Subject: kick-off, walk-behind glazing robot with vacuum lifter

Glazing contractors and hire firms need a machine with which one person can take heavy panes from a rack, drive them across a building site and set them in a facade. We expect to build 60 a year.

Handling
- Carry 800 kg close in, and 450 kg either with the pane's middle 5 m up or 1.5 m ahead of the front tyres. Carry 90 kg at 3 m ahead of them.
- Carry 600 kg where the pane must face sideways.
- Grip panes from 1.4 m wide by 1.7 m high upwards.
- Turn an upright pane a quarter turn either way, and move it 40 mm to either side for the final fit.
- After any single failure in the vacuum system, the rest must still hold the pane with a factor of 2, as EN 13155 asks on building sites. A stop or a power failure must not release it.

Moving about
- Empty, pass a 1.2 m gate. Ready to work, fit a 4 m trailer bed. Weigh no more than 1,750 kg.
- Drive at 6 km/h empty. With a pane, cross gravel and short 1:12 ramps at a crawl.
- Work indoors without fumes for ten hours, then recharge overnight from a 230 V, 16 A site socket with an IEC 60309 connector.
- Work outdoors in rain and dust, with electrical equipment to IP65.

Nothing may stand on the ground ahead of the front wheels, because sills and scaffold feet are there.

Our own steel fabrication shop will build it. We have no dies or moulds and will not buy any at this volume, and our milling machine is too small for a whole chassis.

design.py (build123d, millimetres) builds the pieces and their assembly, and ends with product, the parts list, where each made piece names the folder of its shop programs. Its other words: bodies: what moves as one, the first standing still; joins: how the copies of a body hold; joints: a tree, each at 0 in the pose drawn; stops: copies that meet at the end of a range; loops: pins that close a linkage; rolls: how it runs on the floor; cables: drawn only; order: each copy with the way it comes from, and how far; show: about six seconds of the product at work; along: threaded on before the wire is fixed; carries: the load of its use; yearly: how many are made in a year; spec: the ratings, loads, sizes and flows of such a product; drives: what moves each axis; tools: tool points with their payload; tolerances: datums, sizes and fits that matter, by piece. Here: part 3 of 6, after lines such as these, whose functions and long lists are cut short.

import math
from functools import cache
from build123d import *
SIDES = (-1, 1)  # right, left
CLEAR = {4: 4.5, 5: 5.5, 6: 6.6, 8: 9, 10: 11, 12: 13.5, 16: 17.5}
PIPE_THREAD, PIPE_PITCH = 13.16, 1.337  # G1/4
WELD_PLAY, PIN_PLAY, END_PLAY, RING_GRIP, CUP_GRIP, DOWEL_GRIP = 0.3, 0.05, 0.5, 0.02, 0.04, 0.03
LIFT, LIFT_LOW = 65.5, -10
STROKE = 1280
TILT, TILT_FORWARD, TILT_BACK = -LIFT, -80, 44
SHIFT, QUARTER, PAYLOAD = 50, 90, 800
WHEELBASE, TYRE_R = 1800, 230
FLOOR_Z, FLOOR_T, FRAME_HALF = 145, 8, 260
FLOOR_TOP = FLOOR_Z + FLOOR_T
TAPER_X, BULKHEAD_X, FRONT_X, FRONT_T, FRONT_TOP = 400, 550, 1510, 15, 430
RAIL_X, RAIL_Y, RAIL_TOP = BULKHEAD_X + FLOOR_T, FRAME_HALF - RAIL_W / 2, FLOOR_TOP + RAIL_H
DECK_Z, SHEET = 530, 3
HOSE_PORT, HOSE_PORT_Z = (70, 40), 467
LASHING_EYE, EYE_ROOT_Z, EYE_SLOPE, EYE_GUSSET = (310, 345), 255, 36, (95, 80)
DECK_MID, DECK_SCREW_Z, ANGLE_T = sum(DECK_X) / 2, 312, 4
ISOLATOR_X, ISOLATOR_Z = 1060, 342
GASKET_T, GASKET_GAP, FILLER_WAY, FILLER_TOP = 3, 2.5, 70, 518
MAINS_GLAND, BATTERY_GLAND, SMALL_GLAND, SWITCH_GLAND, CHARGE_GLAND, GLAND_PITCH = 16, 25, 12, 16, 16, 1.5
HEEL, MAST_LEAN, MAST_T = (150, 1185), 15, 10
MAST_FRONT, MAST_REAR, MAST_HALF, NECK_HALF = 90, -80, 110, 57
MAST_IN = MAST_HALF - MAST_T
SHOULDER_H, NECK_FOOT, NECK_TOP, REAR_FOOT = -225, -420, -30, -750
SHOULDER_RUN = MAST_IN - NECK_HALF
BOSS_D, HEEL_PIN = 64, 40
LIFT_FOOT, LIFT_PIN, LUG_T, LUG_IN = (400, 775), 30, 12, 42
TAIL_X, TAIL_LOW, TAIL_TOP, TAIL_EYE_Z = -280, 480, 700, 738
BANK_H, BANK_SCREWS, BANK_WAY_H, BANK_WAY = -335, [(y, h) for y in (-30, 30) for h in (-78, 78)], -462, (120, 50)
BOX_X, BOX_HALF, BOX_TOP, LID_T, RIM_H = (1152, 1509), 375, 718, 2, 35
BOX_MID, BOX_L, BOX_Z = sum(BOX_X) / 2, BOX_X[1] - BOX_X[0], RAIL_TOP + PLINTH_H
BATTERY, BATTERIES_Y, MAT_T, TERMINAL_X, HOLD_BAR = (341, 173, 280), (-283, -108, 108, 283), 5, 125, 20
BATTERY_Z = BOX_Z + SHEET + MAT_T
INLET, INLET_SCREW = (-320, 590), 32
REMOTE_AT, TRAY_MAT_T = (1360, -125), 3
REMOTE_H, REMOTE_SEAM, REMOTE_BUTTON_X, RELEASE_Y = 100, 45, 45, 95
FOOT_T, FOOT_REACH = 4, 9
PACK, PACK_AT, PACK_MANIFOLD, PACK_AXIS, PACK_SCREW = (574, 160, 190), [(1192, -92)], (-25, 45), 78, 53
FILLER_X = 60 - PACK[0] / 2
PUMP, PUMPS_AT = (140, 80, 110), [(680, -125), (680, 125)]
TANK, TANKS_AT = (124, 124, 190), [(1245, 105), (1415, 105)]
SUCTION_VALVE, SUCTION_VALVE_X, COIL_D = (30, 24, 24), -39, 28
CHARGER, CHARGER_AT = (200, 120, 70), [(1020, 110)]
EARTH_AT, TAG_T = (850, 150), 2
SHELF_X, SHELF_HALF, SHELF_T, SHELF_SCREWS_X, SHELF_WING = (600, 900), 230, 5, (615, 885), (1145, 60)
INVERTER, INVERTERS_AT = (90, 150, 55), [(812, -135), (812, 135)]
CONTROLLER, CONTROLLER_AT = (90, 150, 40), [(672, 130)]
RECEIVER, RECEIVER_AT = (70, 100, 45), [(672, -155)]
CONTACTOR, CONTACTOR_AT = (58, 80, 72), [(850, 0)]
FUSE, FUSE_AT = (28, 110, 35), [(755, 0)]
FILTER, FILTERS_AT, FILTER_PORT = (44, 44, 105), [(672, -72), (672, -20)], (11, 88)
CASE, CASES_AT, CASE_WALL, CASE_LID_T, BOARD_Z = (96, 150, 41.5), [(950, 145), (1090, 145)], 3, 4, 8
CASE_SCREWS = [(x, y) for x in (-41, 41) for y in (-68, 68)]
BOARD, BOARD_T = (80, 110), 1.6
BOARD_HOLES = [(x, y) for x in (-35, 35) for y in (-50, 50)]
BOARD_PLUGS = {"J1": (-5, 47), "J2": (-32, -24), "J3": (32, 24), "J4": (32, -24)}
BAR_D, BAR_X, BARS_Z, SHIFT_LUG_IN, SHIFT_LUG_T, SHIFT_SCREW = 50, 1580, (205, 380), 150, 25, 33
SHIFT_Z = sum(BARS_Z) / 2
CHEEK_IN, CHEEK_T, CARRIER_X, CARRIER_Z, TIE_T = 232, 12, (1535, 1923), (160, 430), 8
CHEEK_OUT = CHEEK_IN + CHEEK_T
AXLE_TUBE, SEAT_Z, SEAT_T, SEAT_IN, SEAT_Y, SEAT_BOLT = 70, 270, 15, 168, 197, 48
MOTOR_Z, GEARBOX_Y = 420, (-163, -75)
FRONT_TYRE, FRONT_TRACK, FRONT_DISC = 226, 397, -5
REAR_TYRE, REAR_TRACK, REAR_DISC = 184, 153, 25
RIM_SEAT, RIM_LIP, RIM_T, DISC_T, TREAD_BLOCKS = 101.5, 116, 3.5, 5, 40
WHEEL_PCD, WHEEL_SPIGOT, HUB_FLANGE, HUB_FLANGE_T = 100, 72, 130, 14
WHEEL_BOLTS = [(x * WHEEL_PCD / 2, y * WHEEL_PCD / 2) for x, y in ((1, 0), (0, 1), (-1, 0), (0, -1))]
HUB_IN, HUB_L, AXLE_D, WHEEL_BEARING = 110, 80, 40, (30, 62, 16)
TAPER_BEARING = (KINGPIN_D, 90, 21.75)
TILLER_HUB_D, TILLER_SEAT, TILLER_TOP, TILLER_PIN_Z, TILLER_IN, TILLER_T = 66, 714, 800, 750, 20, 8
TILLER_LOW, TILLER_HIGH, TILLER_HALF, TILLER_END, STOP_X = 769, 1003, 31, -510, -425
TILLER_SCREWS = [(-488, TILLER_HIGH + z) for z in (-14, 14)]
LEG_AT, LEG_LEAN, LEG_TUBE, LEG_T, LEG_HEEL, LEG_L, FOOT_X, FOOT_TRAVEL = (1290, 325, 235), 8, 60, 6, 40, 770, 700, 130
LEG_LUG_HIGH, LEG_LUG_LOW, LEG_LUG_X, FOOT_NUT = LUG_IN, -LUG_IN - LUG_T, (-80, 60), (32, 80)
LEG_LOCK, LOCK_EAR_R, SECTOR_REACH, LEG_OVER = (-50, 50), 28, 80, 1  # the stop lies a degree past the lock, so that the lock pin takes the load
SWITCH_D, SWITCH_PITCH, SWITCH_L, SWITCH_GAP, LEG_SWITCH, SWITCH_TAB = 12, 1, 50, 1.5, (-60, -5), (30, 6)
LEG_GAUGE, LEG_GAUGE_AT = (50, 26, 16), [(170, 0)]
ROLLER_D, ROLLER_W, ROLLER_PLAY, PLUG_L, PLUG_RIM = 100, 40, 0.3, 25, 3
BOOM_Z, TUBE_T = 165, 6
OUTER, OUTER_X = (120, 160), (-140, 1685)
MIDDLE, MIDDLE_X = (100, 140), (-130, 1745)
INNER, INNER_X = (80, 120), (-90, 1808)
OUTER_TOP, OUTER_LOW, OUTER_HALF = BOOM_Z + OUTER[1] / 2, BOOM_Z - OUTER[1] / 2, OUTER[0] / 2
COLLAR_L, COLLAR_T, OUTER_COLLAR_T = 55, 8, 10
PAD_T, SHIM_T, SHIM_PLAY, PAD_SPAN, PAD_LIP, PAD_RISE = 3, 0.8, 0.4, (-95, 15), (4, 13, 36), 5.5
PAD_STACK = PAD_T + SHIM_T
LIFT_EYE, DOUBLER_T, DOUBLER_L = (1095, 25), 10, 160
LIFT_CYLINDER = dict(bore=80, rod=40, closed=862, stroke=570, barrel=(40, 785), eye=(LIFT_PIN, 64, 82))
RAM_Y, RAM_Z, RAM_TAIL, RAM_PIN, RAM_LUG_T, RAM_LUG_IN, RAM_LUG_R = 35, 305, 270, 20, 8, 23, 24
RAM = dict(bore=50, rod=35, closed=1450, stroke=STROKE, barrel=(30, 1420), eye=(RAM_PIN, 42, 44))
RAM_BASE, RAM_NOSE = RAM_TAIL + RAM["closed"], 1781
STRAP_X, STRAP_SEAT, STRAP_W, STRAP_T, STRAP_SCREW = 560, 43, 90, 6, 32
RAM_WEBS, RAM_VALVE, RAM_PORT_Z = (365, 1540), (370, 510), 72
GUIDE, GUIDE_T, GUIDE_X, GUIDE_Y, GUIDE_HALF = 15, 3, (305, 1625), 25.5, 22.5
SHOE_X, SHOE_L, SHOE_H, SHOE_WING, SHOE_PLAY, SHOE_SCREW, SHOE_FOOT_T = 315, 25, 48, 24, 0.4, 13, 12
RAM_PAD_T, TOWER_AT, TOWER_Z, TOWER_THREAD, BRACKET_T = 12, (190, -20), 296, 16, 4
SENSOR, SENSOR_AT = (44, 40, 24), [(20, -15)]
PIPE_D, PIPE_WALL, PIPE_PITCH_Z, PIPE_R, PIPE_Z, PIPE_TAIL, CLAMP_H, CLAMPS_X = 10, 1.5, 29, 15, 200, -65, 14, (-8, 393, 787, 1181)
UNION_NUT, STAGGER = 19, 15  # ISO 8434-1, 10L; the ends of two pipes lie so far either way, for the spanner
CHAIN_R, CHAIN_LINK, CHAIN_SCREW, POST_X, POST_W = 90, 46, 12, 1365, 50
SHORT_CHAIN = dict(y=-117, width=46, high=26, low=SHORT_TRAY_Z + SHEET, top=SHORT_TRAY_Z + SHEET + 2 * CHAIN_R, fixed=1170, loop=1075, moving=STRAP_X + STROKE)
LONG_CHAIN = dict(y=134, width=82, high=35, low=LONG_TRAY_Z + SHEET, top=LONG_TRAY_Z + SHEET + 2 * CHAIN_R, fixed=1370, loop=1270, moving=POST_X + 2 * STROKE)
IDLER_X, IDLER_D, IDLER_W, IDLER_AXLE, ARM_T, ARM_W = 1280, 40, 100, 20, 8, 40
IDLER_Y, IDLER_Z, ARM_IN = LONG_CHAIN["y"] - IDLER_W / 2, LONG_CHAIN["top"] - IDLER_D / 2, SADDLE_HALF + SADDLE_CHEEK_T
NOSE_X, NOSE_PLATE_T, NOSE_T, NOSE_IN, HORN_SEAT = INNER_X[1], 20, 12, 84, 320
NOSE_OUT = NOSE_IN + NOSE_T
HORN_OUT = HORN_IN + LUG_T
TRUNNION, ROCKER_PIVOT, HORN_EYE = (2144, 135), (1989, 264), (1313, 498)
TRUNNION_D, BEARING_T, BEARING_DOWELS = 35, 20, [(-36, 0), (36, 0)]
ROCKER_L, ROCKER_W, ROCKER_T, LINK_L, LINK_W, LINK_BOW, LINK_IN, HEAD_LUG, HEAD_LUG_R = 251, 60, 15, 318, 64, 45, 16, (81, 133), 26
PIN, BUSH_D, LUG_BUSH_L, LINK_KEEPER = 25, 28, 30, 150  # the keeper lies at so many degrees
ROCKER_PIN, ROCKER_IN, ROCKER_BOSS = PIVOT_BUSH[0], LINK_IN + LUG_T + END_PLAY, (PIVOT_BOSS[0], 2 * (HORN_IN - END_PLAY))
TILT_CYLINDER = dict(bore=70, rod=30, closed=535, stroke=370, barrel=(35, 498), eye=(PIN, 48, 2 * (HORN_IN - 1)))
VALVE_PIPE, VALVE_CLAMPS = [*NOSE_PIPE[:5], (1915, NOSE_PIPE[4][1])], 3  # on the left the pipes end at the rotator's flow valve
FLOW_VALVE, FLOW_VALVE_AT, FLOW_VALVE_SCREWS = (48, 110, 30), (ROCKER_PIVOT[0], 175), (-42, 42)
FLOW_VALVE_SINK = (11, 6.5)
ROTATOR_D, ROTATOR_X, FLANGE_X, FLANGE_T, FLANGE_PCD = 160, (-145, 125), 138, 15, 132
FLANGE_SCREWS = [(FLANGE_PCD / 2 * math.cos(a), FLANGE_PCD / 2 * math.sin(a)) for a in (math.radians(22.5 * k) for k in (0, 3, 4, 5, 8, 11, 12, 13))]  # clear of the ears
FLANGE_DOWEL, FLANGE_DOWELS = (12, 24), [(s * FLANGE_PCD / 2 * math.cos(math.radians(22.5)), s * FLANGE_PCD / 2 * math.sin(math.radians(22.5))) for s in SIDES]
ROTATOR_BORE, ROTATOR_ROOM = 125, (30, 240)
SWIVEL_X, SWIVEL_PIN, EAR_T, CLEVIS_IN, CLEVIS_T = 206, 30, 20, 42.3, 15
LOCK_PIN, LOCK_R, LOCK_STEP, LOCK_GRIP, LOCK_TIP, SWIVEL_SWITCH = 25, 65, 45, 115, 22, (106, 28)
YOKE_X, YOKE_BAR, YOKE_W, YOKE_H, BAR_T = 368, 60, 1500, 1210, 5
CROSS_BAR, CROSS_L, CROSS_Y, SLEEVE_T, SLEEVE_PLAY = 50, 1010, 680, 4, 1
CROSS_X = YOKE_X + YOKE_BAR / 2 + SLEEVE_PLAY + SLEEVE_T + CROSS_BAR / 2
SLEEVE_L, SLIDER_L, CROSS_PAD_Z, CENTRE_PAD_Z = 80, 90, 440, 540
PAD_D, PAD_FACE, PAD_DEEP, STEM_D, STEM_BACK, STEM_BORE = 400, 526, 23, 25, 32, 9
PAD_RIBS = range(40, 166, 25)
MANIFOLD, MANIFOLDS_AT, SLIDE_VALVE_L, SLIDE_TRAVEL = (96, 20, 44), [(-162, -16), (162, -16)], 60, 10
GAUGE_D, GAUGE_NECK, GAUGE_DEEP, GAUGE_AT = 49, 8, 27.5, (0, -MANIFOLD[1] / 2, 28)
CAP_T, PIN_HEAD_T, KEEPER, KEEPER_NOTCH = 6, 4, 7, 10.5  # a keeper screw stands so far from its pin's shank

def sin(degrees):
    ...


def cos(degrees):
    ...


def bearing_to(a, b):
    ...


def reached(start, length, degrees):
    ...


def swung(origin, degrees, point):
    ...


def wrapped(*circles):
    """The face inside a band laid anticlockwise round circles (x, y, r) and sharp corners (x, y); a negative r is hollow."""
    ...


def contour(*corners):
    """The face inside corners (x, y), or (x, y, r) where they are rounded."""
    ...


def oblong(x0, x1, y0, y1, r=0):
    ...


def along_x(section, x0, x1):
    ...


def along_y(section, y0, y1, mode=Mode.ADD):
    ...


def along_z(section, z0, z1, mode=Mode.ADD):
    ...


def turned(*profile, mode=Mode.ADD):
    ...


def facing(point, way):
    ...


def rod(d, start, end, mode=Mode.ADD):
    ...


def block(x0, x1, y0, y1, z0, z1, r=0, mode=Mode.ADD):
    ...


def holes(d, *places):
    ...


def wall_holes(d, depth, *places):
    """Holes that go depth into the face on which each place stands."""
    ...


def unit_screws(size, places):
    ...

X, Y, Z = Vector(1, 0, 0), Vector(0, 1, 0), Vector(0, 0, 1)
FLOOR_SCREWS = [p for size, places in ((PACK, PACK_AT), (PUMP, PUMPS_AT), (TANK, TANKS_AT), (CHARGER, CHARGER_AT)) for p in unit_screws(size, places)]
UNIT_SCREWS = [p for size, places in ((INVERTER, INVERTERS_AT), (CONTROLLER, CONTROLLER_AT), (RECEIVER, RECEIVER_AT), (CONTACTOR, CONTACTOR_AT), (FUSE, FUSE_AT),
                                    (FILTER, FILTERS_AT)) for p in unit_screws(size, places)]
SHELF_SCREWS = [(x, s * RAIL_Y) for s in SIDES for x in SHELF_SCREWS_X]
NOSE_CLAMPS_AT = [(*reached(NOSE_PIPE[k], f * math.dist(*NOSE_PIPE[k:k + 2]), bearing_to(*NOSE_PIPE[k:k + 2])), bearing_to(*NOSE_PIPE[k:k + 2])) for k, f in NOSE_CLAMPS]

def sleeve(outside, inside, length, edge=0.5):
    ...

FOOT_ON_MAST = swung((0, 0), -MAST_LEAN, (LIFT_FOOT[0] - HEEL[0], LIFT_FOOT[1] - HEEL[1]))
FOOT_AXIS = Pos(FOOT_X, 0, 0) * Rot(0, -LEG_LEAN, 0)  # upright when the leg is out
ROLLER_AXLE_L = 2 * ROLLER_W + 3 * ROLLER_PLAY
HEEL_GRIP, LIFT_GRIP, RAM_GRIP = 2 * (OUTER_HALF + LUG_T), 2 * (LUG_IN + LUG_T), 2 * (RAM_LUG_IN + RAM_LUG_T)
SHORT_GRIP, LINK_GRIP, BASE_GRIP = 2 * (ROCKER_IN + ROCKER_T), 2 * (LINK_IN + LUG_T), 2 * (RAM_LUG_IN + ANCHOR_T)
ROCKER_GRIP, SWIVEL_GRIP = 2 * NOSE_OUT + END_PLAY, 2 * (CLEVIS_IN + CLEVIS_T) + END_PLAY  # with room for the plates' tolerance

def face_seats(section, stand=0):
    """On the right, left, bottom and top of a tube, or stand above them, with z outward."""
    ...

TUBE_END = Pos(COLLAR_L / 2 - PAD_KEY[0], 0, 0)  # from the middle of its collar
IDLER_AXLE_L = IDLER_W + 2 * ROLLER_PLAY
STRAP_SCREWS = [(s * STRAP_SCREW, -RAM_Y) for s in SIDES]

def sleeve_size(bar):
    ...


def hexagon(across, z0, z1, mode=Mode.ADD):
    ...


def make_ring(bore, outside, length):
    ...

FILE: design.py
# ---- Bought: wheels and drives

@cache
def make_tyre(width):
    with BuildPart() as tyre:
        half, bead = width / 2, width / 2 - 20
        turned((RIM_SEAT, -bead), (RIM_LIP, -bead), (RIM_LIP + 6, -half + 8, 8), (165, -half - 1, 90), (TYRE_R, -half + 9, 38),
               (TYRE_R, half - 9, 38), (165, half + 1, 90), (RIM_LIP + 6, half - 8, 8), (RIM_LIP, bead), (RIM_SEAT, bead))
        for z in (-0.45 * half, 0, 0.45 * half):
            turned((TYRE_R - 9, z - 3), (TYRE_R + 1, z - 3), (TYRE_R + 1, z + 3), (TYRE_R - 9, z + 3), mode=Mode.SUBTRACT)
        grooves = [Solid.extrude(Plane.XZ.offset(-4.5) * contour((TYRE_R - 8, s * 1), (TYRE_R - 8, s * (half - 34)), (TYRE_R - 36, s * (half + 5)), (TYRE_R + 5, s * (half + 5)), (TYRE_R + 5, s * 1)), Y * -9)
                   for s in SIDES]
        add([Rot(0, 0, 360 * (k + s / 4) / TREAD_BLOCKS) * groove for s, groove in zip(SIDES, grooves) for k in range(TREAD_BLOCKS)], mode=Mode.SUBTRACT, clean=False)
    return tyre.part


@cache
def make_rim(width, disc):
    with BuildPart() as rim:
        bead, well = width / 2 - 20, RIM_SEAT - RIM_T
        turned((RIM_SEAT, -bead), (RIM_LIP, -bead), (RIM_LIP, -bead - RIM_T), (well, -bead - RIM_T, 6), (well, disc - 16), (well - 12, disc - 16), (well - 26, disc), (WHEEL_SPIGOT / 2 + 0.1, disc),
               (WHEEL_SPIGOT / 2 + 0.1, disc + DISC_T), (well - 24, disc + DISC_T), (well - 10, disc - 11), (well, disc - 11), (well, bead + RIM_T, 6), (RIM_LIP, bead + RIM_T), (RIM_LIP, bead), (RIM_SEAT, bead))
        holes(CLEAR[12], *WHEEL_BOLTS)
        rod(9, (*reached((0, 0), well - 1, 45), disc + 20), (*reached((0, 0), well - 22, 45), disc + 44))  # valve
    return rim.part


AXLE_END = FRONT_TRACK + FRONT_DISC - HUB_FLANGE_T - 10
MOTOR_Y = (GEARBOX_Y[1], 95)


def make_transaxle():
    with BuildPart() as axle:
        rod(AXLE_TUBE, Y * -AXLE_END, Y * AXLE_END)
        along_y(wrapped((0, 0, 100), (0, MOTOR_Z - TYRE_R, 88)), *GEARBOX_Y)
        for s in SIDES:
            block(-SEAT_BOLT - 16, SEAT_BOLT + 16, s * SEAT_Y - 26, s * SEAT_Y + 26, 0, SEAT_Z - TYRE_R, 6)
            wall_holes(12, 26, *[(k * SEAT_BOLT, s * SEAT_Y, SEAT_Z - TYRE_R) for k in SIDES])
            wall_holes(35.05, 120, facing(Y * s * AXLE_END, Y * s))
    return axle.part


def make_traction_motor():
    with BuildPart() as motor:
        rod(170, Y * MOTOR_Y[0], Y * MOTOR_Y[1])
        block(-125, -70, -40, 40, -30, 30, 6)  # terminal box
    return motor.part


def make_traction_brake():
    with BuildPart() as brake:
        rod(150, Y * MOTOR_Y[1], Y * (MOTOR_Y[1] + 68))
    return brake.part


def make_half_shaft():
    with BuildPart() as shaft:
        root = AXLE_END - FRONT_TRACK - FRONT_DISC
        turned((0, root - 119.9), (17.5, root - 119.9), (17.5, root + 0.1), (30, root + 0.1), (30, -HUB_FLANGE_T), (HUB_FLANGE / 2, -HUB_FLANGE_T), (HUB_FLANGE / 2, 0), (WHEEL_SPIGOT / 2, 0),
               (WHEEL_SPIGOT / 2, 10, 2), (18, 10), (18, 26, 4), (0, 26))
        holes(12, *WHEEL_BOLTS)
    return shaft.part


PISTON_L, TRANSDUCER_L = 40, 58


def cylinder_eye(x, pin, d, width, y=0):
    rod(d, (x, y - width / 2, 0), (x, y + width / 2, 0))
    rod(7, (x, y, 0), (x, y, d / 2 + 8))  # grease nipple
    rod(pin, (x, y - width / 2, 0), (x, y + width / 2, 0), Mode.SUBTRACT)


def barrel_tube(size):
    """The base pin lies along y at the origin and the rod leaves toward +x."""
    with BuildPart() as tube:
        (start, end), d = size["barrel"], size["bore"] + 10
        rod(d, X * start, X * end)
        rod(d + 3, X * (start + 8), X * (start + 16))  # the base's seam
        rod(d + 4, X * (end - 26), X * (end - 4))  # gland ring
        rod(size["bore"], X * (start + 15), X * (start + 15 + PISTON_L + size["stroke"]), Mode.SUBTRACT)
        rod(size["rod"] + 0.1, X * (start + 15), X * end, Mode.SUBTRACT)
    return tube.part


def feed_pipe(near, far, y, r, up):
    rod(PIPE_D, (near, y, up * (r + 7)), (far, y, up * (r + 7)))
    rod(20, (far, y, up * (r - 4)), (far, y, up * (r + 15)))


def cylinder_barrel(size, valve, up):
    """The holding valve stands at x = valve, on the side up."""
    with BuildPart() as barrel:
        (start, end), r = size["barrel"], size["bore"] / 2 + 5
        add(barrel_tube(size))
        rod(size["rod"] - 2, X * 0, X * start)
        cylinder_eye(0, *size["eye"])
        block(valve - 25, valve + 25, -16, 16, *sorted((up * (r - 4), up * (r + 8))))
        block(valve - 60, valve + 60, -20, 20, *sorted((up * (r + 8), up * (r + 38))), 2)
        rod(16, (valve - 92, 0, up * (r + 23)), (valve + 92, 0, up * (r + 23)))  # counterbalance cartridges
        feed_pipe(valve, end - 45, 0, r, up)
    return barrel.part


def cylinder_rod(size, width):
    """Closed, in its barrel's coordinates."""
    with BuildPart() as ram:
        piston = size["barrel"][0] + 15
        rod(size["bore"] - 0.1, X * piston, X * (piston + PISTON_L))
        rod(size["rod"], X * piston, X * (size["closed"] - size["eye"][0] / 2))
        cylinder_eye(size["closed"], *size["eye"][:2], width)
    return ram.part


LIFT_VALVE, TILT_VALVE = 115, 85
LIFT_PORT, TILT_PORT = (size["bore"] / 2 + 28 for size in (LIFT_CYLINDER, TILT_CYLINDER))
GAUGE_PORTS = [(LIFT_VALVE + s * 25, 20, -LIFT_PORT) for s in SIDES]  # to the two sides of the piston, inside the holding valve
BARRELS = [Pos(RAM_BASE, -RAM_Y, 0) * Rot(0, 0, 180), Pos(RAM_NOSE - RAM["closed"], RAM_Y, 0)]
SHOE_SEAT, SHOE_SCREWS = OUTER_TOP + SHOE_H - RAM_Z, [(SHOE_X + SHOE_L / 2, GUIDE_Y + s * SHOE_SCREW) for s in SIDES]


def make_lift_barrel():
    with BuildPart() as barrel:
        add(cylinder_barrel(LIFT_CYLINDER, LIFT_VALVE, -1))
        wall_holes(PIPE_THREAD, 14, *[facing(port, Y) for port in GAUGE_PORTS])
    return barrel.part


def make_transducer():
    with BuildPart() as sensor:
        turned((0, -12), (PIPE_THREAD / 2, -12), (PIPE_THREAD / 2, 0), (10.5, 0), (10.5, 45, 2), (6, 45), (6, TRANSDUCER_L), (0, TRANSDUCER_L))
        hexagon(22, 0, 9)
    return sensor.part


def make_lift_rod():
    return cylinder_rod(LIFT_CYLINDER, LIFT_CYLINDER["eye"][2])


def make_tilt_barrel():
    return cylinder_barrel(TILT_CYLINDER, TILT_VALVE, 1)


def make_tilt_rod():
    return cylinder_rod(TILT_CYLINDER, 2 * LINK_IN - 1)


def make_telescope_barrel():
    """Two barrels that their maker welds together head to tail, so that the thrust passes from rod to rod through no screw. x is the middle boom's."""
    with BuildPart() as twin:
        (start, end), r, (rear, front) = RAM["barrel"], RAM["bore"] / 2 + 5, RAM_VALVE
        for place in BARRELS:
            add(place * barrel_tube(RAM))
        for x in RAM_WEBS:
            block(x, x + 140, r - RAM_Y - 4, RAM_Y - r + 4, -14, 14)
        rod(RAM["rod"] - 4, (RAM_BASE - start, -RAM_Y, 0), (RAM_BASE, -RAM_Y, 0))
        cylinder_eye(RAM_BASE, *RAM["eye"], -RAM_Y)
        block(SHOE_X + 5 - SHOE_L / 2, RAM_NOSE - RAM["closed"] + start + 5, r - RAM_Y - 4, GUIDE_Y + GUIDE_HALF + 2, SHOE_SEAT, SHOE_SEAT + SHOE_FOOT_T)
        holes(CLEAR[8], *SHOE_SCREWS)
        block(rear, STRAP_X + STRAP_W / 2, -RAM_Y - 24, RAM_Y + 24, r - 4, STRAP_SEAT)
        block(rear, front, -RAM_Y - 27, 27 - RAM_Y, STRAP_SEAT, RAM_PORT_Z + 16, 2)  # holding, relief and selector valves
        for x in (rear + 35, front - 35):
            rod(20, (x, -RAM_Y, RAM_PORT_Z), (x, -RAM_Y, RAM_PORT_Z + 40))
        feed_pipe(STRAP_X, RAM_BASE - start - 45, -RAM_Y, r, 1)
        feed_pipe(STRAP_X, RAM_NOSE - RAM["closed"] + end - 45, RAM_Y, r, 1)
        wall_holes(8, 13, *[(STRAP_X + x, y, STRAP_SEAT) for x, y in STRAP_SCREWS])
    return twin.part


def make_telescope_rod():
    return cylinder_rod(RAM, RAM["eye"][2])


def make_shift_barrel():
    with BuildPart() as barrel:
        rod(48, Z * -185, Z * 0)
        block(-SHIFT_SCREW - 12, SHIFT_SCREW + 12, -26, 26, -15, 0, 8)
        holes(CLEAR[10], *[(s * SHIFT_SCREW, 0) for s in SIDES])
        rod(40, Z * -170, Z * (-170 + 30 + 2 * SHIFT), Mode.SUBTRACT)
        rod(20.1, Z * -170, Z * 0, Mode.SUBTRACT)
    return barrel.part


def make_shift_rod():
    with BuildPart() as ram:
        tip = CHEEK_IN - SHIFT_LUG_IN
        rod(39.9, Z * (SHIFT - 170), Z * (SHIFT - 140))
        rod(20, Z * (SHIFT - 170), Z * tip)
        wall_holes(12, 26, (0, 0, tip))
    return ram.part


TRUNNION_END = NOSE_OUT + BEARING_T + END_PLAY


def make_rotator_housing():
    with BuildPart() as housing:
        rod(ROTATOR_D - 8, X * ROTATOR_X[0], X * ROTATOR_X[1])
        for x in (ROTATOR_X[0], ROTATOR_X[1] - 16):
            rod(ROTATOR_D, X * x, X * (x + 16))
        rod(56, Y * (END_PLAY - NOSE_IN), Y * (NOSE_IN - END_PLAY))
        rod(TRUNNION_D - PIN_PLAY, Y * -TRUNNION_END, Y * TRUNNION_END)
        along_y(wrapped((-15, 66), (85, 66), (*HEAD_LUG, HEAD_LUG_R)), END_PLAY - LINK_IN, LINK_IN - END_PLAY)
        block(-26, 99, -32, 32, -115, -66, 4)  # counterbalance valve
        holes(BUSH_D, facing((HEAD_LUG[0], 0, HEAD_LUG[1]), Y))
        wall_holes(8, 18, *[facing(Y * s * TRUNNION_END, Y * s) for s in SIDES])
        wall_holes(100.1, ROTATOR_ROOM[0], facing(X * ROTATOR_X[1], X))
        rod(ROTATOR_BORE + 0.1, *[X * (ROTATOR_X[1] - deep) for deep in ROTATOR_ROOM], Mode.SUBTRACT)
    return housing.part


def make_rotator_shaft():
    with BuildPart() as shaft:
        nose = ROTATOR_X[1] + 0.1 - FLANGE_X
        front, back, piston = nose - ROTATOR_ROOM[0] - 0.2, nose - ROTATOR_ROOM[1], ROTATOR_BORE / 2
        turned((0, back), (piston, back), (piston, front), (50, front), (50, nose), (ROTATOR_D / 2 - 3, nose), (ROTATOR_D / 2 - 3, 0), (19.9, 0), (19.9, 6), (0, 6))
        wall_holes(10, -nose, *FLANGE_SCREWS)
        wall_holes(FLANGE_DOWEL[0], -nose, *FLANGE_DOWELS)
    return shaft.part


def make_flow_valve():
    """Nothing stands above its face, which the swivelled yoke passes."""
    with BuildPart() as valve:
        length, high, deep = FLOW_VALVE
        block(-length / 2, length / 2, -high / 2, high / 2, 0, deep, 2)
        for y in (-16, 16):
            rod(18, (length / 2, y, deep / 2), (length / 2 + 12, y, deep / 2))  # throttle screws
        with Locations(*[(0, y, deep) for y in FLOW_VALVE_SCREWS]):
            CounterBoreHole(CLEAR[6] / 2, FLOW_VALVE_SINK[0] / 2, FLOW_VALVE_SINK[1])
    return valve.part


@cache
def make_lock_pin():  # its two balls are drawn pressed in
    with BuildPart() as pin:
        r, tip = LOCK_PIN / 2, -LOCK_GRIP - LOCK_TIP
        turned((0, tip), (r - 4, tip), (r, tip + 4), (r, 0), (r + 3, 0), (r + 3, 4), (8, 4), (8, 33, 2), (0, 33))
        block(-14, 14, -32, 32, 4, 26, 13)
    return pin.part


@cache
def make_pad_plate():
    with BuildPart() as plate:
        turned((3, -14), (6, -14), (6, 0), (30, 0), (36, 4), (150, 4), (152, 9), (9, 9), (9, 15), (14, 15), (14, 16.5), (3, 16.5))
    return plate.part


@cache
def make_pad_rubber():
    with BuildPart() as rubber:
        rim = PAD_D / 2
        turned((9, 9), (rim - 18, 9, 6), (rim, PAD_DEEP - 1.5), (rim, PAD_DEEP), (rim - 4, PAD_DEEP), (rim - 16, 17), (14, 17), (14, 15), (9, 15))
        for r in PAD_RIBS:
            turned((r - 3, 17), (r + 3, 17), (r + 3, 18.5), (r - 3, 18.5))
        for degrees in (0, QUARTER):
            add(Rot(0, 0, degrees) * Solid.make_box(2 * rim - 50, 4, 2, Plane((25 - rim, -2, 17))), mode=Mode.SUBTRACT)  # air ways through the ribs
    return rubber.part

def make_chain_end(chain):
    """The last link of an energy chain, with its fixing tongue."""
    with BuildPart() as link:
        high, half, mouth = chain["high"], chain["width"] / 2, -CHAIN_LINK - 20
        along_y(oblong(mouth, -20, 0, high, 6), -half, half)
        block(mouth, -20, 3 - half, half - 3, 3, high - 3, mode=Mode.SUBTRACT)
        block(-26, 12, -half, half, 0, 3)
        holes(high / 3, facing((mouth + high / 2, 0, high / 2), Y))
        holes(CLEAR[6], *[(0, s * CHAIN_SCREW) for s in SIDES])
    return link.part


# ---- Bought: supply and controls

def feet(size, screw):
    half = size[0] / 2 + 2 * FOOT_REACH
    block(-half, half, -min(size[1] / 2, 40), min(size[1] / 2, 40), 0, FOOT_T, 4)
    holes(CLEAR[screw], *unit_screws(size, [(0, 0)]))


def cased_unit(size, screw, plugs):
    """A sealed case on two feet, with its keyed plugs or terminal posts on top."""
    with BuildPart() as unit:
        length, width, high = size
        feet(size, screw)
        block(-length / 2, length / 2, -width / 2, width / 2, 0, high, 5)
        for k in range(plugs):
            rod(14, (*plug_at(size, plugs, k), high), (*plug_at(size, plugs, k), high + PLUG_H))
    return unit.part


PLUG_H, BATTERY_FUSE_H = 10, 20
INVERTER_PLUGS, CONTROLLER_PLUGS, CONTACTOR_PLUGS, FUSE_PLUGS, ROW, ROWS_X = 6, 21, 4, 6, 8, (-20, 20, 0)


def plug_at(size, plugs, k):
    """From right to left, in one row, or in a rear, a front and a middle one."""
    row = min(plugs, ROW)
    return (ROWS_X[k // row] if plugs > row else 0), (k % row - (row - 1) / 2) * size[1] / row


def make_inverter():
    return cased_unit(INVERTER, 5, INVERTER_PLUGS)


def make_controller():
    return cased_unit(CONTROLLER, 5, CONTROLLER_PLUGS)


def make_receiver():
    return cased_unit(RECEIVER, 5, 1)


def make_contactor():
    return cased_unit(CONTACTOR, 5, CONTACTOR_PLUGS)


def make_fuse():
    return cased_unit(FUSE, 5, FUSE_PLUGS)


def make_charger():
    return cased_unit(CHARGER, 8, 2)


def make_angle_sensor():
    return cased_unit(SENSOR, 5, 1)


def make_manifold():
    with BuildPart() as manifold:
        add(cased_unit(MANIFOLD, 5, 0))
        wall_holes(PIPE_THREAD, 14, facing(GAUGE_AT, -Y))
        wall_holes(PIPE_THREAD, 8, (0, 0, MANIFOLD[2]))
    return manifold.part


def make_slide_valve():
    with BuildPart() as valve:
        rod(PIPE_THREAD, Z * -7, Z * 0)
        hexagon(17, 0, 6)
        rod(14, Z * 6, Z * (SLIDE_VALVE_L - 16))
        rod(17, Z * (SLIDE_VALVE_L - 16), Z * SLIDE_VALVE_L)
        Hole(3.75)
    return valve.part


def make_slide_sleeve():
    return sleeve(24, 14, SLIDE_VALVE_L - 22 - SLIDE_TRAVEL, 1)


def make_leg_gauge():
    return cased_unit(LEG_GAUGE, 8, 0)


DIAL_Z = GAUGE_NECK + GAUGE_DEEP - 5


def make_gauge():
    with BuildPart() as gauge:
        r, top = GAUGE_D / 2, GAUGE_NECK + GAUGE_DEEP
        turned((0, -13), (2.5, -13), (2.5, -11), (PIPE_THREAD / 2, -11), (PIPE_THREAD / 2, GAUGE_NECK), (r - 1, GAUGE_NECK, 2), (r - 1, top - 6), (r, top - 6), (r, top, 0.9),
               (r - 2.5, top), (r - 2.5, DIAL_Z), (0, DIAL_Z))
        block(-7, 7, -7, 7, 0, GAUGE_NECK)
    return gauge.part


def make_gauge_dial():  # it comes bonded in its case; its ticks and its pointer, at rest, are cut through
    with BuildPart() as dial:
        with BuildSketch(Plane.XY.offset(DIAL_Z)):
            Circle(GAUGE_D / 2 - 2.6)
            with PolarLocations(0.37 * GAUGE_D, 11, -45, 270, endpoint=True):
                Rectangle(3, 0.6, mode=Mode.SUBTRACT)
            with PolarLocations(5, 1, -45):
                Rectangle(20, 1.2, mode=Mode.SUBTRACT)
        extrude(amount=0.5)
    return dial.part


def make_filter():
    with BuildPart() as trap:
        length, width, high = FILTER
        feet(FILTER, 5)
        block(length / 2 - 3, length / 2, -width / 2, width / 2, 0, high)
        block(-length / 2, length / 2, -width / 2, width / 2, high - 34, high, 3)
        turned((0, 16), (4, 16), (4, 24), (17, 24, 8), (17, high - 34), (0, high - 34))  # bowl and drain
    return trap.part


def case_outline(inset):
    return oblong(inset - CASE[0] / 2, CASE[0] / 2 - inset, inset - CASE[1] / 2, CASE[1] / 2 - inset, 7 - inset)


def make_board_case():
    with BuildPart() as case:
        along_z(case_outline(0), 0, CASE[2])
        along_z(case_outline(CASE_WALL), CASE_WALL, CASE[2], Mode.SUBTRACT)
        for d, places, high in ((13, CASE_SCREWS, CASE[2]), (7, BOARD_HOLES, BOARD_Z)):
            for x, y in places:
                rod(d, (x, y, 0), (x, y, high))
        holes(CLEAR[6], *CASE_SCREWS)
        wall_holes(3, 6.5, *[(x, y, BOARD_Z) for x, y in BOARD_HOLES])
    return case.part


def make_case_lid():  # its cord seal lies in a groove
    with BuildPart() as lid:
        along_z(case_outline(0), 0, CASE_LID_T)
        holes(CLEAR[6], *CASE_SCREWS)
        holes(SMALL_GLAND, *BOARD_PLUGS.values())
    return lid.part


def make_proximity_switch(deep):
    """Screwed in until its face lies deep below its lock nut."""
    with BuildPart() as switch:
        rod(SWITCH_D, Z * -deep, Z * (SWITCH_L - deep))
        hexagon(17, 0, 4)
    return switch.part


def make_vacuum_pump():
    with BuildPart() as pump:
        length, width, high = PUMP
        feet(PUMP, 8)
        rod(width - 10, (-length / 2, 0, width / 2 - 2), (10, 0, width / 2 - 2))
        block(10, length / 2, -width / 2, width / 2, 0, high, 8)
    return pump.part


def make_reservoir():
    with BuildPart() as tank:
        feet(TANK, 8)
        turned((0, 0), (TANK[0] / 2, 0), (TANK[0] / 2, TANK[2] - 25, 30), (20, TANK[2] - 25), (20, TANK[2]), (0, TANK[2]))
        block(SUCTION_VALVE_X + SUCTION_VALVE[0] / 2, 0, -SUCTION_VALVE[1] / 2, SUCTION_VALVE[1] / 2, TANK[2] - 25, TANK[2])  # the valve's seat
    return tank.part


def make_suction_valve():
    with BuildPart() as valve:
        Box(*SUCTION_VALVE, align=(Align.CENTER, Align.CENTER, Align.MAX))
        rod(COIL_D, Z * 0, Z * COIL_D)
        rod(12, (0, 0, -SUCTION_VALVE[2] / 2), (0, SUCTION_VALVE[1], -SUCTION_VALVE[2] / 2))  # vent filter
    return valve.part


MOTOR_SCREWS = [(y, PACK_AXIS + z) for y in (-PACK_SCREW, PACK_SCREW) for z in (-PACK_SCREW, PACK_SCREW)]


def make_power_pack():
    with BuildPart() as pack:
        length, width, high = PACK
        feet(PACK, 8)
        block(-length / 2, PACK_MANIFOLD[0], -width / 2, width / 2, 0, high, 20)
        block(*PACK_MANIFOLD, -65, 65, 0, 145, 3)
        rod(32, (FILLER_X, 0, high), (FILLER_X, 0, FILLER_TOP - FLOOR_TOP))
        rod(45, (FILLER_X, 0, FILLER_TOP - FLOOR_TOP - 20), (FILLER_X, 0, FILLER_TOP - FLOOR_TOP))  # filler and breather, just under the deck
        wall_holes(8, 16, *[facing((PACK_MANIFOLD[1], y, z), X) for y, z in MOTOR_SCREWS])
    return pack.part


def make_pump_motor():
    with BuildPart() as motor:
        rod(128, (PACK_MANIFOLD[1], 0, PACK_AXIS), (PACK[0] / 2 - 12, 0, PACK_AXIS))
        block(PACK_MANIFOLD[1], PACK_MANIFOLD[1] + FOOT_T, -64, 64, PACK_AXIS - 64, PACK_AXIS + 64)
        holes(CLEAR[8], *[facing((PACK_MANIFOLD[1], y, z), X) for y, z in MOTOR_SCREWS])
    return motor.part


def make_valve_bank():
    with BuildPart() as bank:
        block(-45, 45, -90, 90, 0, FOOT_T, 4)
        block(-40, 40, -66, 66, 0, 58)
        for y in (-48, -16, 16, 48):
            rod(28, (-66, y, 34), (66, y, 34))  # proportional coils
        holes(CLEAR[8], *BANK_SCREWS)
    return bank.part


@cache
def make_battery():
    with BuildPart() as battery:
        length, width, high = BATTERY
        block(-length / 2, length / 2, -width / 2, width / 2, 0, high, 8)
        for s in SIDES:
            rod(22, (s * TERMINAL_X, 0, high), (s * TERMINAL_X, 0, high + PLUG_H))
            wall_holes(8, 14, (s * TERMINAL_X, 0, high + PLUG_H))
    return battery.part


def make_battery_fuse():
    with BuildPart() as fuse:
        block(-11, 11, -11, 11, 0, BATTERY_FUSE_H, 3)
        rod(8, Z * -12, Z * 0)
    return fuse.part


def make_earth_tag():
    with BuildPart() as tag:
        along_z(wrapped((0, 0, 7.5), (20, 0, 3)), 0, TAG_T)
        holes(8.4, (0, 0))
    return tag.part


def make_isolator():
    with BuildPart() as switch:
        rod(22, Z * 0, Z * 14)
        block(-26, 26, -26, 26, -45, 0, 10)
        wall_holes(12.1, 30, (0, 0, 14))
    return switch.part


def make_isolator_key():
    with BuildPart() as key:
        rod(12, Z * -15.9, Z * 14.1)
        rod(32, Z * 14.1, Z * 20)
        block(-5, 5, -28, 36, 20, 42, 4)
    return key.part


@cache
def make_lock_nut(d):
    with BuildPart() as nut:
        hexagon(d + 6, 0, 5)
        Hole(d / 2)
    return nut.part


@cache
def make_gland(d):
    with BuildPart() as gland:
        turned((0, -9), (d / 2, -9), (d / 2, 0), (d / 2 + 1.5, 0), (d / 2 + 1.5, 22, 4), (0, 22))
        for z0, z1 in ((0, 5), (9, 17)):
            hexagon(d + 4, z0, z1)
        Hole(0.3 * d)
    return gland.part


@cache
def make_port_grommet():
    with BuildPart() as grommet:
        (length, width), lip = HOSE_PORT, 3
        for grown, z0, z1 in ((lip, -lip, 0), (0, 0, FLOOR_T), (lip, FLOOR_T, FLOOR_T + lip)):
            along_z(wrapped(*[(0, s * (length - width) / 2, width / 2 + grown) for s in SIDES]), z0, z1)
        along_z(wrapped(*[(0, s * (length - width) / 2, width / 2 - lip) for s in SIDES]), -lip, FLOOR_T + lip, Mode.SUBTRACT)
    return grommet.part


def make_filler_plug():
    with BuildPart() as plug:
        r = FILLER_WAY / 2
        turned((0, 0), (r - 4, 0), (r - 4, -SHEET - 3), (r + 1, -SHEET - 3), (r + 3, -SHEET), (r, -SHEET), (r, 0), (r + 4, 0), (r + 2, 2), (0, 2))
    return plug.part


def make_mains_inlet():
    with BuildPart() as inlet:
        block(-INLET_SCREW - 9, INLET_SCREW + 9, -38, 38, 0, FOOT_T, 6)
        along_x(Plane.YZ * contour((-45, FOOT_T), (36, FOOT_T), (36, 40, 8), (-30, 86, 8), (-62, 60, 8)), -25, 25)
        holes(CLEAR[5], *[(s * INLET_SCREW, 0) for s in SIDES])
    return inlet.part


def make_stop_button():
    with BuildPart() as body:
        rod(29.5, Z * 0, Z * 11)
        rod(22, Z * -13, Z * 0)
    return body.part


def make_stop_head():
    with BuildPart() as head:
        turned((0, 11), (9, 11), (9, 20), (20, 20), (20, 39, 9), (0, 39))
    return head.part


def make_stop_contacts():
    with BuildPart() as contacts:
        rod(29, Z * -19, Z * -SHEET)
        block(-19, 19, -10, 10, -44, -19)
        rod(22, Z * -13, Z * -SHEET, Mode.SUBTRACT)
    return contacts.part


def make_tiller_head():
    """Its tang lies between the tiller plates; x runs from their end toward the mast."""
    with BuildPart() as head:
        rows = ((0, 56, 60, 0), (-60, 70, 74, 2), (-150, 104, 88, 4), (-230, 100, 86, 2), (-262, 76, 64, 0))  # x, wide, high, rise
        loft([Plane.YZ.offset(x) * oblong(-w / 2, w / 2, z - h / 2, z + h / 2, 0.36 * w) for x, w, h, z in rows])
        block(-5, 42, -TILLER_IN, TILLER_IN, -26, 26)
        for s in SIDES:
            grip = Edge.make_spline([Vector(x, s * y, z) for x, y, z in ((-45, 10, 0), (-85, 110, -10), (-150, 185, -26), (-215, 170, -26), (-228, 90, -14), (-222, 20, -8))])
            add(Solid.sweep(Wire.make_circle(14, Plane(grip @ 0, z_dir=grip % 0)), grip, is_frenet=False))
            wall_holes(8, 19, *[facing((x - TILLER_END, s * TILLER_IN, z - TILLER_HIGH), Y * s) for x, z in TILLER_SCREWS])
        rod(20, (-195, -60, 22), (-195, 60, 22), Mode.SUBTRACT)
    return head.part


def make_throttle():
    with BuildPart() as throttle:
        rod(20, (-195, -58, 22), (-195, 58, 22))
        for y in (-92, 56):
            along_y(wrapped((-195, 22, 17), (-160, 36, 6), (-232, 34, 6)), y, y + 36)
    return throttle.part


def make_remote():
    with BuildPart() as remote:
        block(-75, 75, -135, 135, 0, REMOTE_SEAM, 35)
        block(-73, 73, -133, 133, REMOTE_SEAM, REMOTE_SEAM + 3, 33)  # the seam of its two shells
        block(-75, 75, -135, 135, REMOTE_SEAM + 3, REMOTE_H, 35)
        fillet(remote.edges().group_by(Axis.Z)[-1], 12)
        for y in (-80, 0, 80):
            rod(28, (0, y, REMOTE_H), (0, y, REMOTE_H + 14))
            rod(15, (0, y, REMOTE_H + 14), (0, y, REMOTE_H + 55))  # joysticks
        with BuildLine() as guard:
            FilletPolyline((-50, -110, 90), (-45, -122, 168), (62, -122, 168), (62, 122, 168), (-45, 122, 168), (-50, 110, 90), radius=32)
        with BuildSketch(Plane(guard.line @ 0, z_dir=guard.line % 0)):
            Circle(9)
        sweep()
    return remote.part


def make_push_button(d, high):
    with BuildPart() as button:
        turned((0, 0), (d / 2, 0), (d / 2, high, high / 3), (0, high))
    return button.part


TOWER_LENSES = (62, 102, 142)


def make_tower():
    with BuildPart() as tower:
        turned((0, -12), (8, -12), (8, 0), (14, 0), (14, 18), (25, 34), (25, 180), (28, 182), (28, 232, 6), (0, 232))
        for z in TOWER_LENSES:
            turned((20, z), (26, z), (26, z + 27), (20, z + 27), mode=Mode.SUBTRACT)
    return tower.part


def make_tower_lens():
    return make_ring(40, 52, 27)


# ---- Where everything lies

def upright(y):
    """A plate drawn in x and z whose thickness runs from y toward the right."""
    return Location(Plane.XZ.offset(-y))


def pair(inner, t):
    return [upright(-inner), upright(inner + t)]


def across(x):
    return Location(Plane.YZ.offset(x))


def pivoted(point, degrees):
    return Pos(point[0], 0, point[1]) * Rot(0, -degrees, 0)


def framed(origin, x, z):
    return Location(Plane(origin, x_dir=x, z_dir=z))


def at(place, *point):
    return [round(v, 3) for v in (place * Pos(*point)).position]


def way(place, direction):
    return [round(v, 6) for v in (place * Pos(direction)).position - place.position]


def lifted(places, z):
    return [place * Pos(0, 0, z) for place in places]


def lift_length(lift):
    return math.dist(LIFT_FOOT, swung(HEEL, lift, LIFT_EYE))


def knee_at(tilt):
    lug = swung(TRUNNION, tilt, HEAD_LUG)
    span = math.dist(ROCKER_PIVOT, lug)
    return reached(ROCKER_PIVOT, ROCKER_L, bearing_to(ROCKER_PIVOT, lug) + math.degrees(math.acos((ROCKER_L ** 2 + span ** 2 - LINK_L ** 2) / (2 * ROCKER_L * span))))


WORLD, FLIP = Location(), Rot(180, 0, 0)
MAST, BOOM = pivoted(HEEL, MAST_LEAN), pivoted(HEEL, LIFT)
SECOND, THIRD = BOOM * Pos(STROKE, 0, 0), BOOM * Pos(2 * STROKE, 0, 0)
HEAD = THIRD * pivoted(TRUNNION, TILT)
KNEE, LUG_PIN = knee_at(TILT), swung(TRUNNION, TILT, HEAD_LUG)
ROCKER, LINK = THIRD * pivoted(ROCKER_PIVOT, bearing_to(ROCKER_PIVOT, KNEE)), THIRD * pivoted(KNEE, bearing_to(KNEE, LUG_PIN))
LIFT_RAM = pivoted(LIFT_FOOT, bearing_to(LIFT_FOOT, swung(HEEL, LIFT, LIFT_EYE)))
TILT_RAM = THIRD * pivoted(HORN_EYE, bearing_to(HORN_EYE, KNEE))
LIFT_OUT, TILT_OUT = lift_length(LIFT) - LIFT_CYLINDER["closed"], math.dist(HORN_EYE, KNEE) - TILT_CYLINDER["closed"]
MOUTHS = [(frame * Pos(span[1] - COLLAR_L / 2, 0, BOOM_Z), section) for frame, span, section in ((BOOM, OUTER_X, OUTER), (SECOND, MIDDLE_X, MIDDLE))]
HALF_TURNS = [Rot(0, 0, 0), FLIP]
MOUTH_SEATS = [mouth * TUBE_END * seat for mouth, section in MOUTHS for seat in face_seats(section, -TUBE_T - PAD_STACK)]
MOUTH_PADS, GUIDE_PADS = MOUTH_SEATS[2::4], [seat for k, seat in enumerate(MOUTH_SEATS) if k % 4 != 2]
TAILS = [(SECOND, MIDDLE, MIDDLE_X[0]), (THIRD, INNER, INNER_X[0])]
TAIL_PADS = [frame * Pos(tail - PAD_SPAN[0], 0, BOOM_Z + section[1] / 2 + PAD_STACK) * FLIP for frame, section, tail in TAILS]
IDLER = SECOND * framed((IDLER_X, IDLER_Y - ROLLER_PLAY, IDLER_Z), X, Y)
GUIDES = [BOOM * Pos(0, GUIDE_Y + s * GUIDE_HALF, OUTER_TOP + GUIDE) * turn for s, turn in zip(SIDES, (Rot(-90, 0, 0), FLIP))]
EYE_GUSSETS = [Pos(FRONT_X, -FRAME_HALF, EYE_ROOT_Z + FLOOR_T * (0.5 + cos(EYE_SLOPE))) * Rot(180 - EYE_SLOPE, 0, 0),
               Pos(FRONT_X, FRAME_HALF + FLOOR_T * sin(EYE_SLOPE), EYE_ROOT_Z + FLOOR_T / 2) * Rot(EYE_SLOPE, 0, 0)]
TAPERS = [Pos(TAPER_X, s * MAST_HALF, 0) * Rot(0, 0, 45 * s) * Pos(FLOOR_T, 0, 0) * upright(FLOOR_T * (s < 0)) for s in SIDES]
SHOULDERS = [MAST * Pos(0, -MAST_IN, SHOULDER_H) * Rot(45, 0, 0), MAST * Pos(0, NECK_HALF, SHOULDER_H + SHOULDER_RUN) * Rot(-45, 0, 0)]
LEGS = [Pos(LEG_AT[0], s * LEG_AT[1], LEG_AT[2]) * Rot(-s * LEG_LEAN, 0, 0) * Rot(0, 0, 180) for s in SIDES]
LEG_TOP = LEG_LUG_HIGH + LUG_T
LEG_BOSSES, ROCKER_HUB = lifted(LEGS, LEG_LUG_LOW + LUG_T + END_PLAY), ROCKER * upright(ROCKER_BOSS[1] / 2)
LEG_TIPS = [leg * facing(X * (LEG_L + PLUG_RIM), X) for leg in LEGS]
FEET = [leg * FOOT_AXIS for leg in LEGS]
LEG_LOCKS = [leg * Pos(LEG_LOCK[0], -s * LEG_LOCK[1], LEG_TOP) * Rot(0, 0, 90) for s, leg in zip(SIDES, LEGS)]
FRONT_WHEELS = [framed((WHEELBASE, s * FRONT_TRACK, TYRE_R), X, Y * s) for s in SIDES]
REAR_WHEELS = [framed((0, s * REAR_TRACK, TYRE_R), X, Y * s) for s in SIDES]
HUBS = lifted(REAR_WHEELS, HUB_IN - REAR_TRACK)
HUB_BEARINGS = [hub * Pos(0, 0, z) for hub in HUBS for z in (0, HUB_L - WHEEL_BEARING[2])]
STEERING_BEARINGS = [facing(Z * (TAIL_LOW + TAPER_BEARING[2]), -Z), facing(Z * (TAIL_TOP - TAPER_BEARING[2]), Z)]
BASE_PIN = SECOND * framed((RAM_BASE, -RAM_Y - BASE_GRIP / 2, RAM_Z), -Z, Y)
SHIFT_RAM = framed((BAR_X, SHIFT_LUG_IN, SHIFT_Z), X, Y)
BANK = MAST * framed((MAST_REAR, 0, BANK_H), Y, -X)
INLET_AT = framed((BOX_X[0], *INLET), -Y, -X)
ISOLATOR = framed((ISOLATOR_X, SHEET + ANGLE_T - FRAME_HALF, ISOLATOR_Z), X, -Y)
SHELF_TOP, LID_Z = RAIL_TOP + SHELF_T, BOX_TOP + LID_T
CASES, CASE_TOP = [Pos(x, y, SHELF_TOP) for x, y in CASES_AT], CASE[2] + CASE_LID_T
BATTERIES = [Pos(BOX_MID, y, BATTERY_Z) * Rot(0, 0, 180 * (k in (1, 2))) for k, y in enumerate(BATTERIES_Y)]
STOP = Pos(STOP_X, 0, TILLER_HIGH + TILLER_HALF + SHEET)
TILLER_HEAD = Pos(TILLER_END, 0, TILLER_HIGH)
TOWER = BOOM * Pos(*TOWER_AT, TOWER_Z)
TRUNNION_BEARINGS = [THIRD * framed((TRUNNION[0], s * NOSE_OUT, TRUNNION[1]), X, Y * s) for s in SIDES]
SWIVEL, FLANGE = HEAD * Pos(SWIVEL_X, 0, 0), HEAD * across(FLANGE_X)
LOCK = SWIVEL * Pos(LOCK_R, 0, CLEVIS_IN + CLEVIS_T)
MAIN_BAR = HEAD * Pos(YOKE_X, 0, 0) * Rot(0, 0, 90)
CENTRE_BARS = [HEAD * framed((YOKE_X, 0, 0), Z * s, X) for s in SIDES]
CROSSBARS = [HEAD * framed((CROSS_X, s * CROSS_Y, 0), Z, X) for s in SIDES]
SLIDERS = [MAIN_BAR * Pos(s * CROSS_Y, 0, -SLEEVE_PLAY) for s in SIDES]
CENTRE_SLEEVES = [bar * Pos(CENTRE_PAD_Z, 0, -SLEEVE_PLAY) for bar in CENTRE_BARS]
OUTER_SLEEVES = [bar * Pos(s * CROSS_PAD_Z, 0, -SLEEVE_PLAY) for bar in CROSSBARS for s in SIDES]
SLEEVES = [(place, YOKE_BAR) for place in SLIDERS + CENTRE_SLEEVES] + [(place, CROSS_BAR) for place in OUTER_SLEEVES]
PADS = [HEAD * facing((PAD_FACE - PAD_DEEP, y, s * z), X) for y, z in (((sleeve_size(YOKE_BAR) + STEM_D) / 2, CENTRE_PAD_Z),
        *[(k * (CROSS_Y + (sleeve_size(CROSS_BAR) + STEM_D) / 2), CROSS_PAD_Z) for k in SIDES]) for s in SIDES]
MANIFOLDS = [MAIN_BAR * Pos(x, y, -YOKE_BAR / 2) * FLIP for x, y in MANIFOLDS_AT]
GAUGES = [block_at * framed(GAUGE_AT, -X, -Y) for block_at in MANIFOLDS]
BAR_ENDS = [(MAIN_BAR * facing(X * s * YOKE_W / 2, X * s)) for s in SIDES] + [bar * facing(X * YOKE_H / 2, X) for bar in CENTRE_BARS]
CROSS_ENDS = [bar * facing(X * s * CROSS_L / 2, X * s) for bar in CROSSBARS for s in SIDES]
PIPE_PLANES = [BOOM * upright(-OUTER_HALF - CLAMP_H), *[THIRD * upright(s * (NOSE_OUT + CLAMP_H)) for s in SIDES]]
STRAIGHT_PIPES = [BOOM * facing((PIPE_TAIL + s * STAGGER, OUTER_HALF + CLAMP_H, PIPE_Z + s * PIPE_PITCH_Z / 2), X) for s in SIDES]
BOOM_CLAMPS = [BOOM * framed((x, s * OUTER_HALF, PIPE_Z), X, Y * s) for s in SIDES for x in CLAMPS_X]
NOSE_CLAMP_SEATS = [THIRD * pivoted((x, z), a) * framed(Y * s * NOSE_OUT, X, Y * s) for s, row in zip(SIDES, (NOSE_CLAMPS_AT, NOSE_CLAMPS_AT[:VALVE_CLAMPS])) for x, z, a in row]
FLOW_VALVE_SEAT = THIRD * framed((FLOW_VALVE_AT[0], NOSE_OUT, FLOW_VALVE_AT[1]), X, Y)
REMOTE = Pos(*REMOTE_AT, LID_Z + LID_T + TRAY_MAT_T)
CLAMPS = BOOM_CLAMPS + NOSE_CLAMP_SEATS
CHAIN_ENDS = [BOOM * Pos(x, chain["y"], z) for chain in (SHORT_CHAIN, LONG_CHAIN) for x, z in ((chain["fixed"], chain["low"]), (chain["moving"], chain["top"]))]
POWER_PACK = Pos(*PACK_AT[0], FLOOR_TOP)


def on_legs(z, t):
    """A flat piece lies face up on the right leg and face down on the left."""
    return [LEGS[0] * Pos(0, 0, z), LEGS[1] * Pos(0, 0, z + t) * FLIP]


def pipe_ends(plane, line):
    return [plane * framed((*a[:2], 0), Z, (a[0] - b[0], a[1] - b[1], 0)) for a, b in ((line[0], line[1]), (line[-1], line[-2]))]


# Each pin: its name, its head's seat, its grip, its cap and its body
PINS = {
    "heel": ("Heel pin-1", BOOM * upright(HEEL_GRIP / 2) * Rot(0, 0, 90), HEEL_GRIP, "Medium cap", "boom"),
    "lift foot": ("Lift pin-1", MAST * pivoted(FOOT_ON_MAST, 180) * upright(LIFT_GRIP / 2), LIFT_GRIP, "Medium cap", "frame"),
    "lift eye": ("Lift pin-2", BOOM * pivoted(LIFT_EYE, 90) * upright(LIFT_GRIP / 2), LIFT_GRIP, "Medium cap", "boom"),
    "ram tail": ("Telescope pin-1", BOOM * Pos(RAM_TAIL, -RAM_Y, RAM_Z) * upright(RAM_GRIP / 2), RAM_GRIP, "Small cap", "boom"),
    "ram nose": ("Telescope pin-2", THIRD * Pos(RAM_NOSE, RAM_Y, RAM_Z) * upright(RAM_GRIP / 2), RAM_GRIP, "Small cap", "inner"),
    "horn": ("Horn pin-1", TILT_RAM * upright(HORN_OUT), 2 * HORN_OUT, "Small cap", "inner"),
    "rocker": ("Rocker pin-1", ROCKER * upright(ROCKER_GRIP / 2), ROCKER_GRIP, "Small cap", "inner"),
    "right leg": ("Lift pin-3", LEGS[0] * Pos(0, 0, LEG_TOP) * FLIP, LIFT_GRIP, "Medium cap", "frame"),
    "left leg": ("Lift pin-4", LEGS[1] * Pos(0, 0, LEG_TOP) * FLIP, LIFT_GRIP, "Medium cap", "frame"),
    "knee": ("Short pin-1", LINK * upright(SHORT_GRIP / 2), SHORT_GRIP, "Small cap", "rocker"),
    "link": ("Link pin-1", LINK * pivoted((LINK_L, 0), LINK_KEEPER) * upright(LINK_GRIP / 2), LINK_GRIP, "Small cap", "link"),
    "swivel": ("Swivel pin-1", SWIVEL * Pos(0, 0, SWIVEL_GRIP / 2) * FLIP, SWIVEL_GRIP, "Medium cap", "rotor"),
}
KEPT = {"heel": HEEL_PIN, "lift foot": LIFT_PIN, "lift eye": LIFT_PIN, "right leg": LIFT_PIN, "left leg": LIFT_PIN, "link": PIN}  # a screw keeps these from turning in their lugs
# Each end cap: its name, its seat and its body
CAPS = {key: (cap, seat * Pos(0, 0, grip + END_PLAY), body) for key, (name, seat, grip, cap, body) in PINS.items()}
CAPS["kingpin"] = ("Large cap", Pos(0, 0, TILLER_TOP), "steering")
CAPS["idler"] = ("Small cap", IDLER * Pos(0, 0, IDLER_AXLE_L), "middle")
for k, (s, hand) in enumerate(zip(SIDES, ("right", "left"))):
    CAPS[f"{hand} hub"] = ("Small cap", HUBS[k] * Pos(0, 0, HUB_L), "steering")
    CAPS[f"{hand} roller"] = ("Small cap", LEG_TIPS[k] * Pos(0, 0, ROLLER_AXLE_L), f"{hand} leg")
    CAPS[f"{hand} trunnion"] = ("Medium cap", HEAD * facing(Y * s * TRUNNION_END, Y * s), "head")
    for level, z in zip(("lower", "upper"), BARS_Z):
        CAPS[f"{hand} {level} bar"] = ("Large cap", facing((BAR_X, s * (CHEEK_OUT + END_PLAY / 2), z), Y * s), "carrier")


def pin_seats(name):
    return [seat for copy, seat, *rest in PINS.values() if copy.startswith(name)]


def cap_seats(name):
    return [seat for cap, seat, body in CAPS.values() if cap == name]


# Seats of what goes in along its own z axis
SEATS = {
    "Cap screw, thread lock": [seat * Pos(0, 0, CAP_T) for cap, seat, body in CAPS.values()],
    "Floor screw": [Pos(x, y, FLOOR_TOP + FOOT_T) for x, y in FLOOR_SCREWS],
    "Motor screw": [POWER_PACK * facing((PACK_MANIFOLD[1] + FOOT_T, y, z), X) for y, z in MOTOR_SCREWS],
    "Unit screw": [Pos(x, y, SHELF_TOP + FOOT_T) for x, y in UNIT_SCREWS],
    "Shelf screw, thread lock": [Pos(x, y, SHELF_TOP) for x, y in SHELF_SCREWS],
    "Board screw": [case * Pos(x, y, BOARD_Z + BOARD_T) for case in CASES for x, y in BOARD_HOLES],
    "Case screw": [case * Pos(x, y, CASE_TOP) for case in CASES for x, y in CASE_SCREWS],
    "Case gland": [case * Pos(x, y, CASE_TOP) for case in CASES for x, y in BOARD_PLUGS.values()],
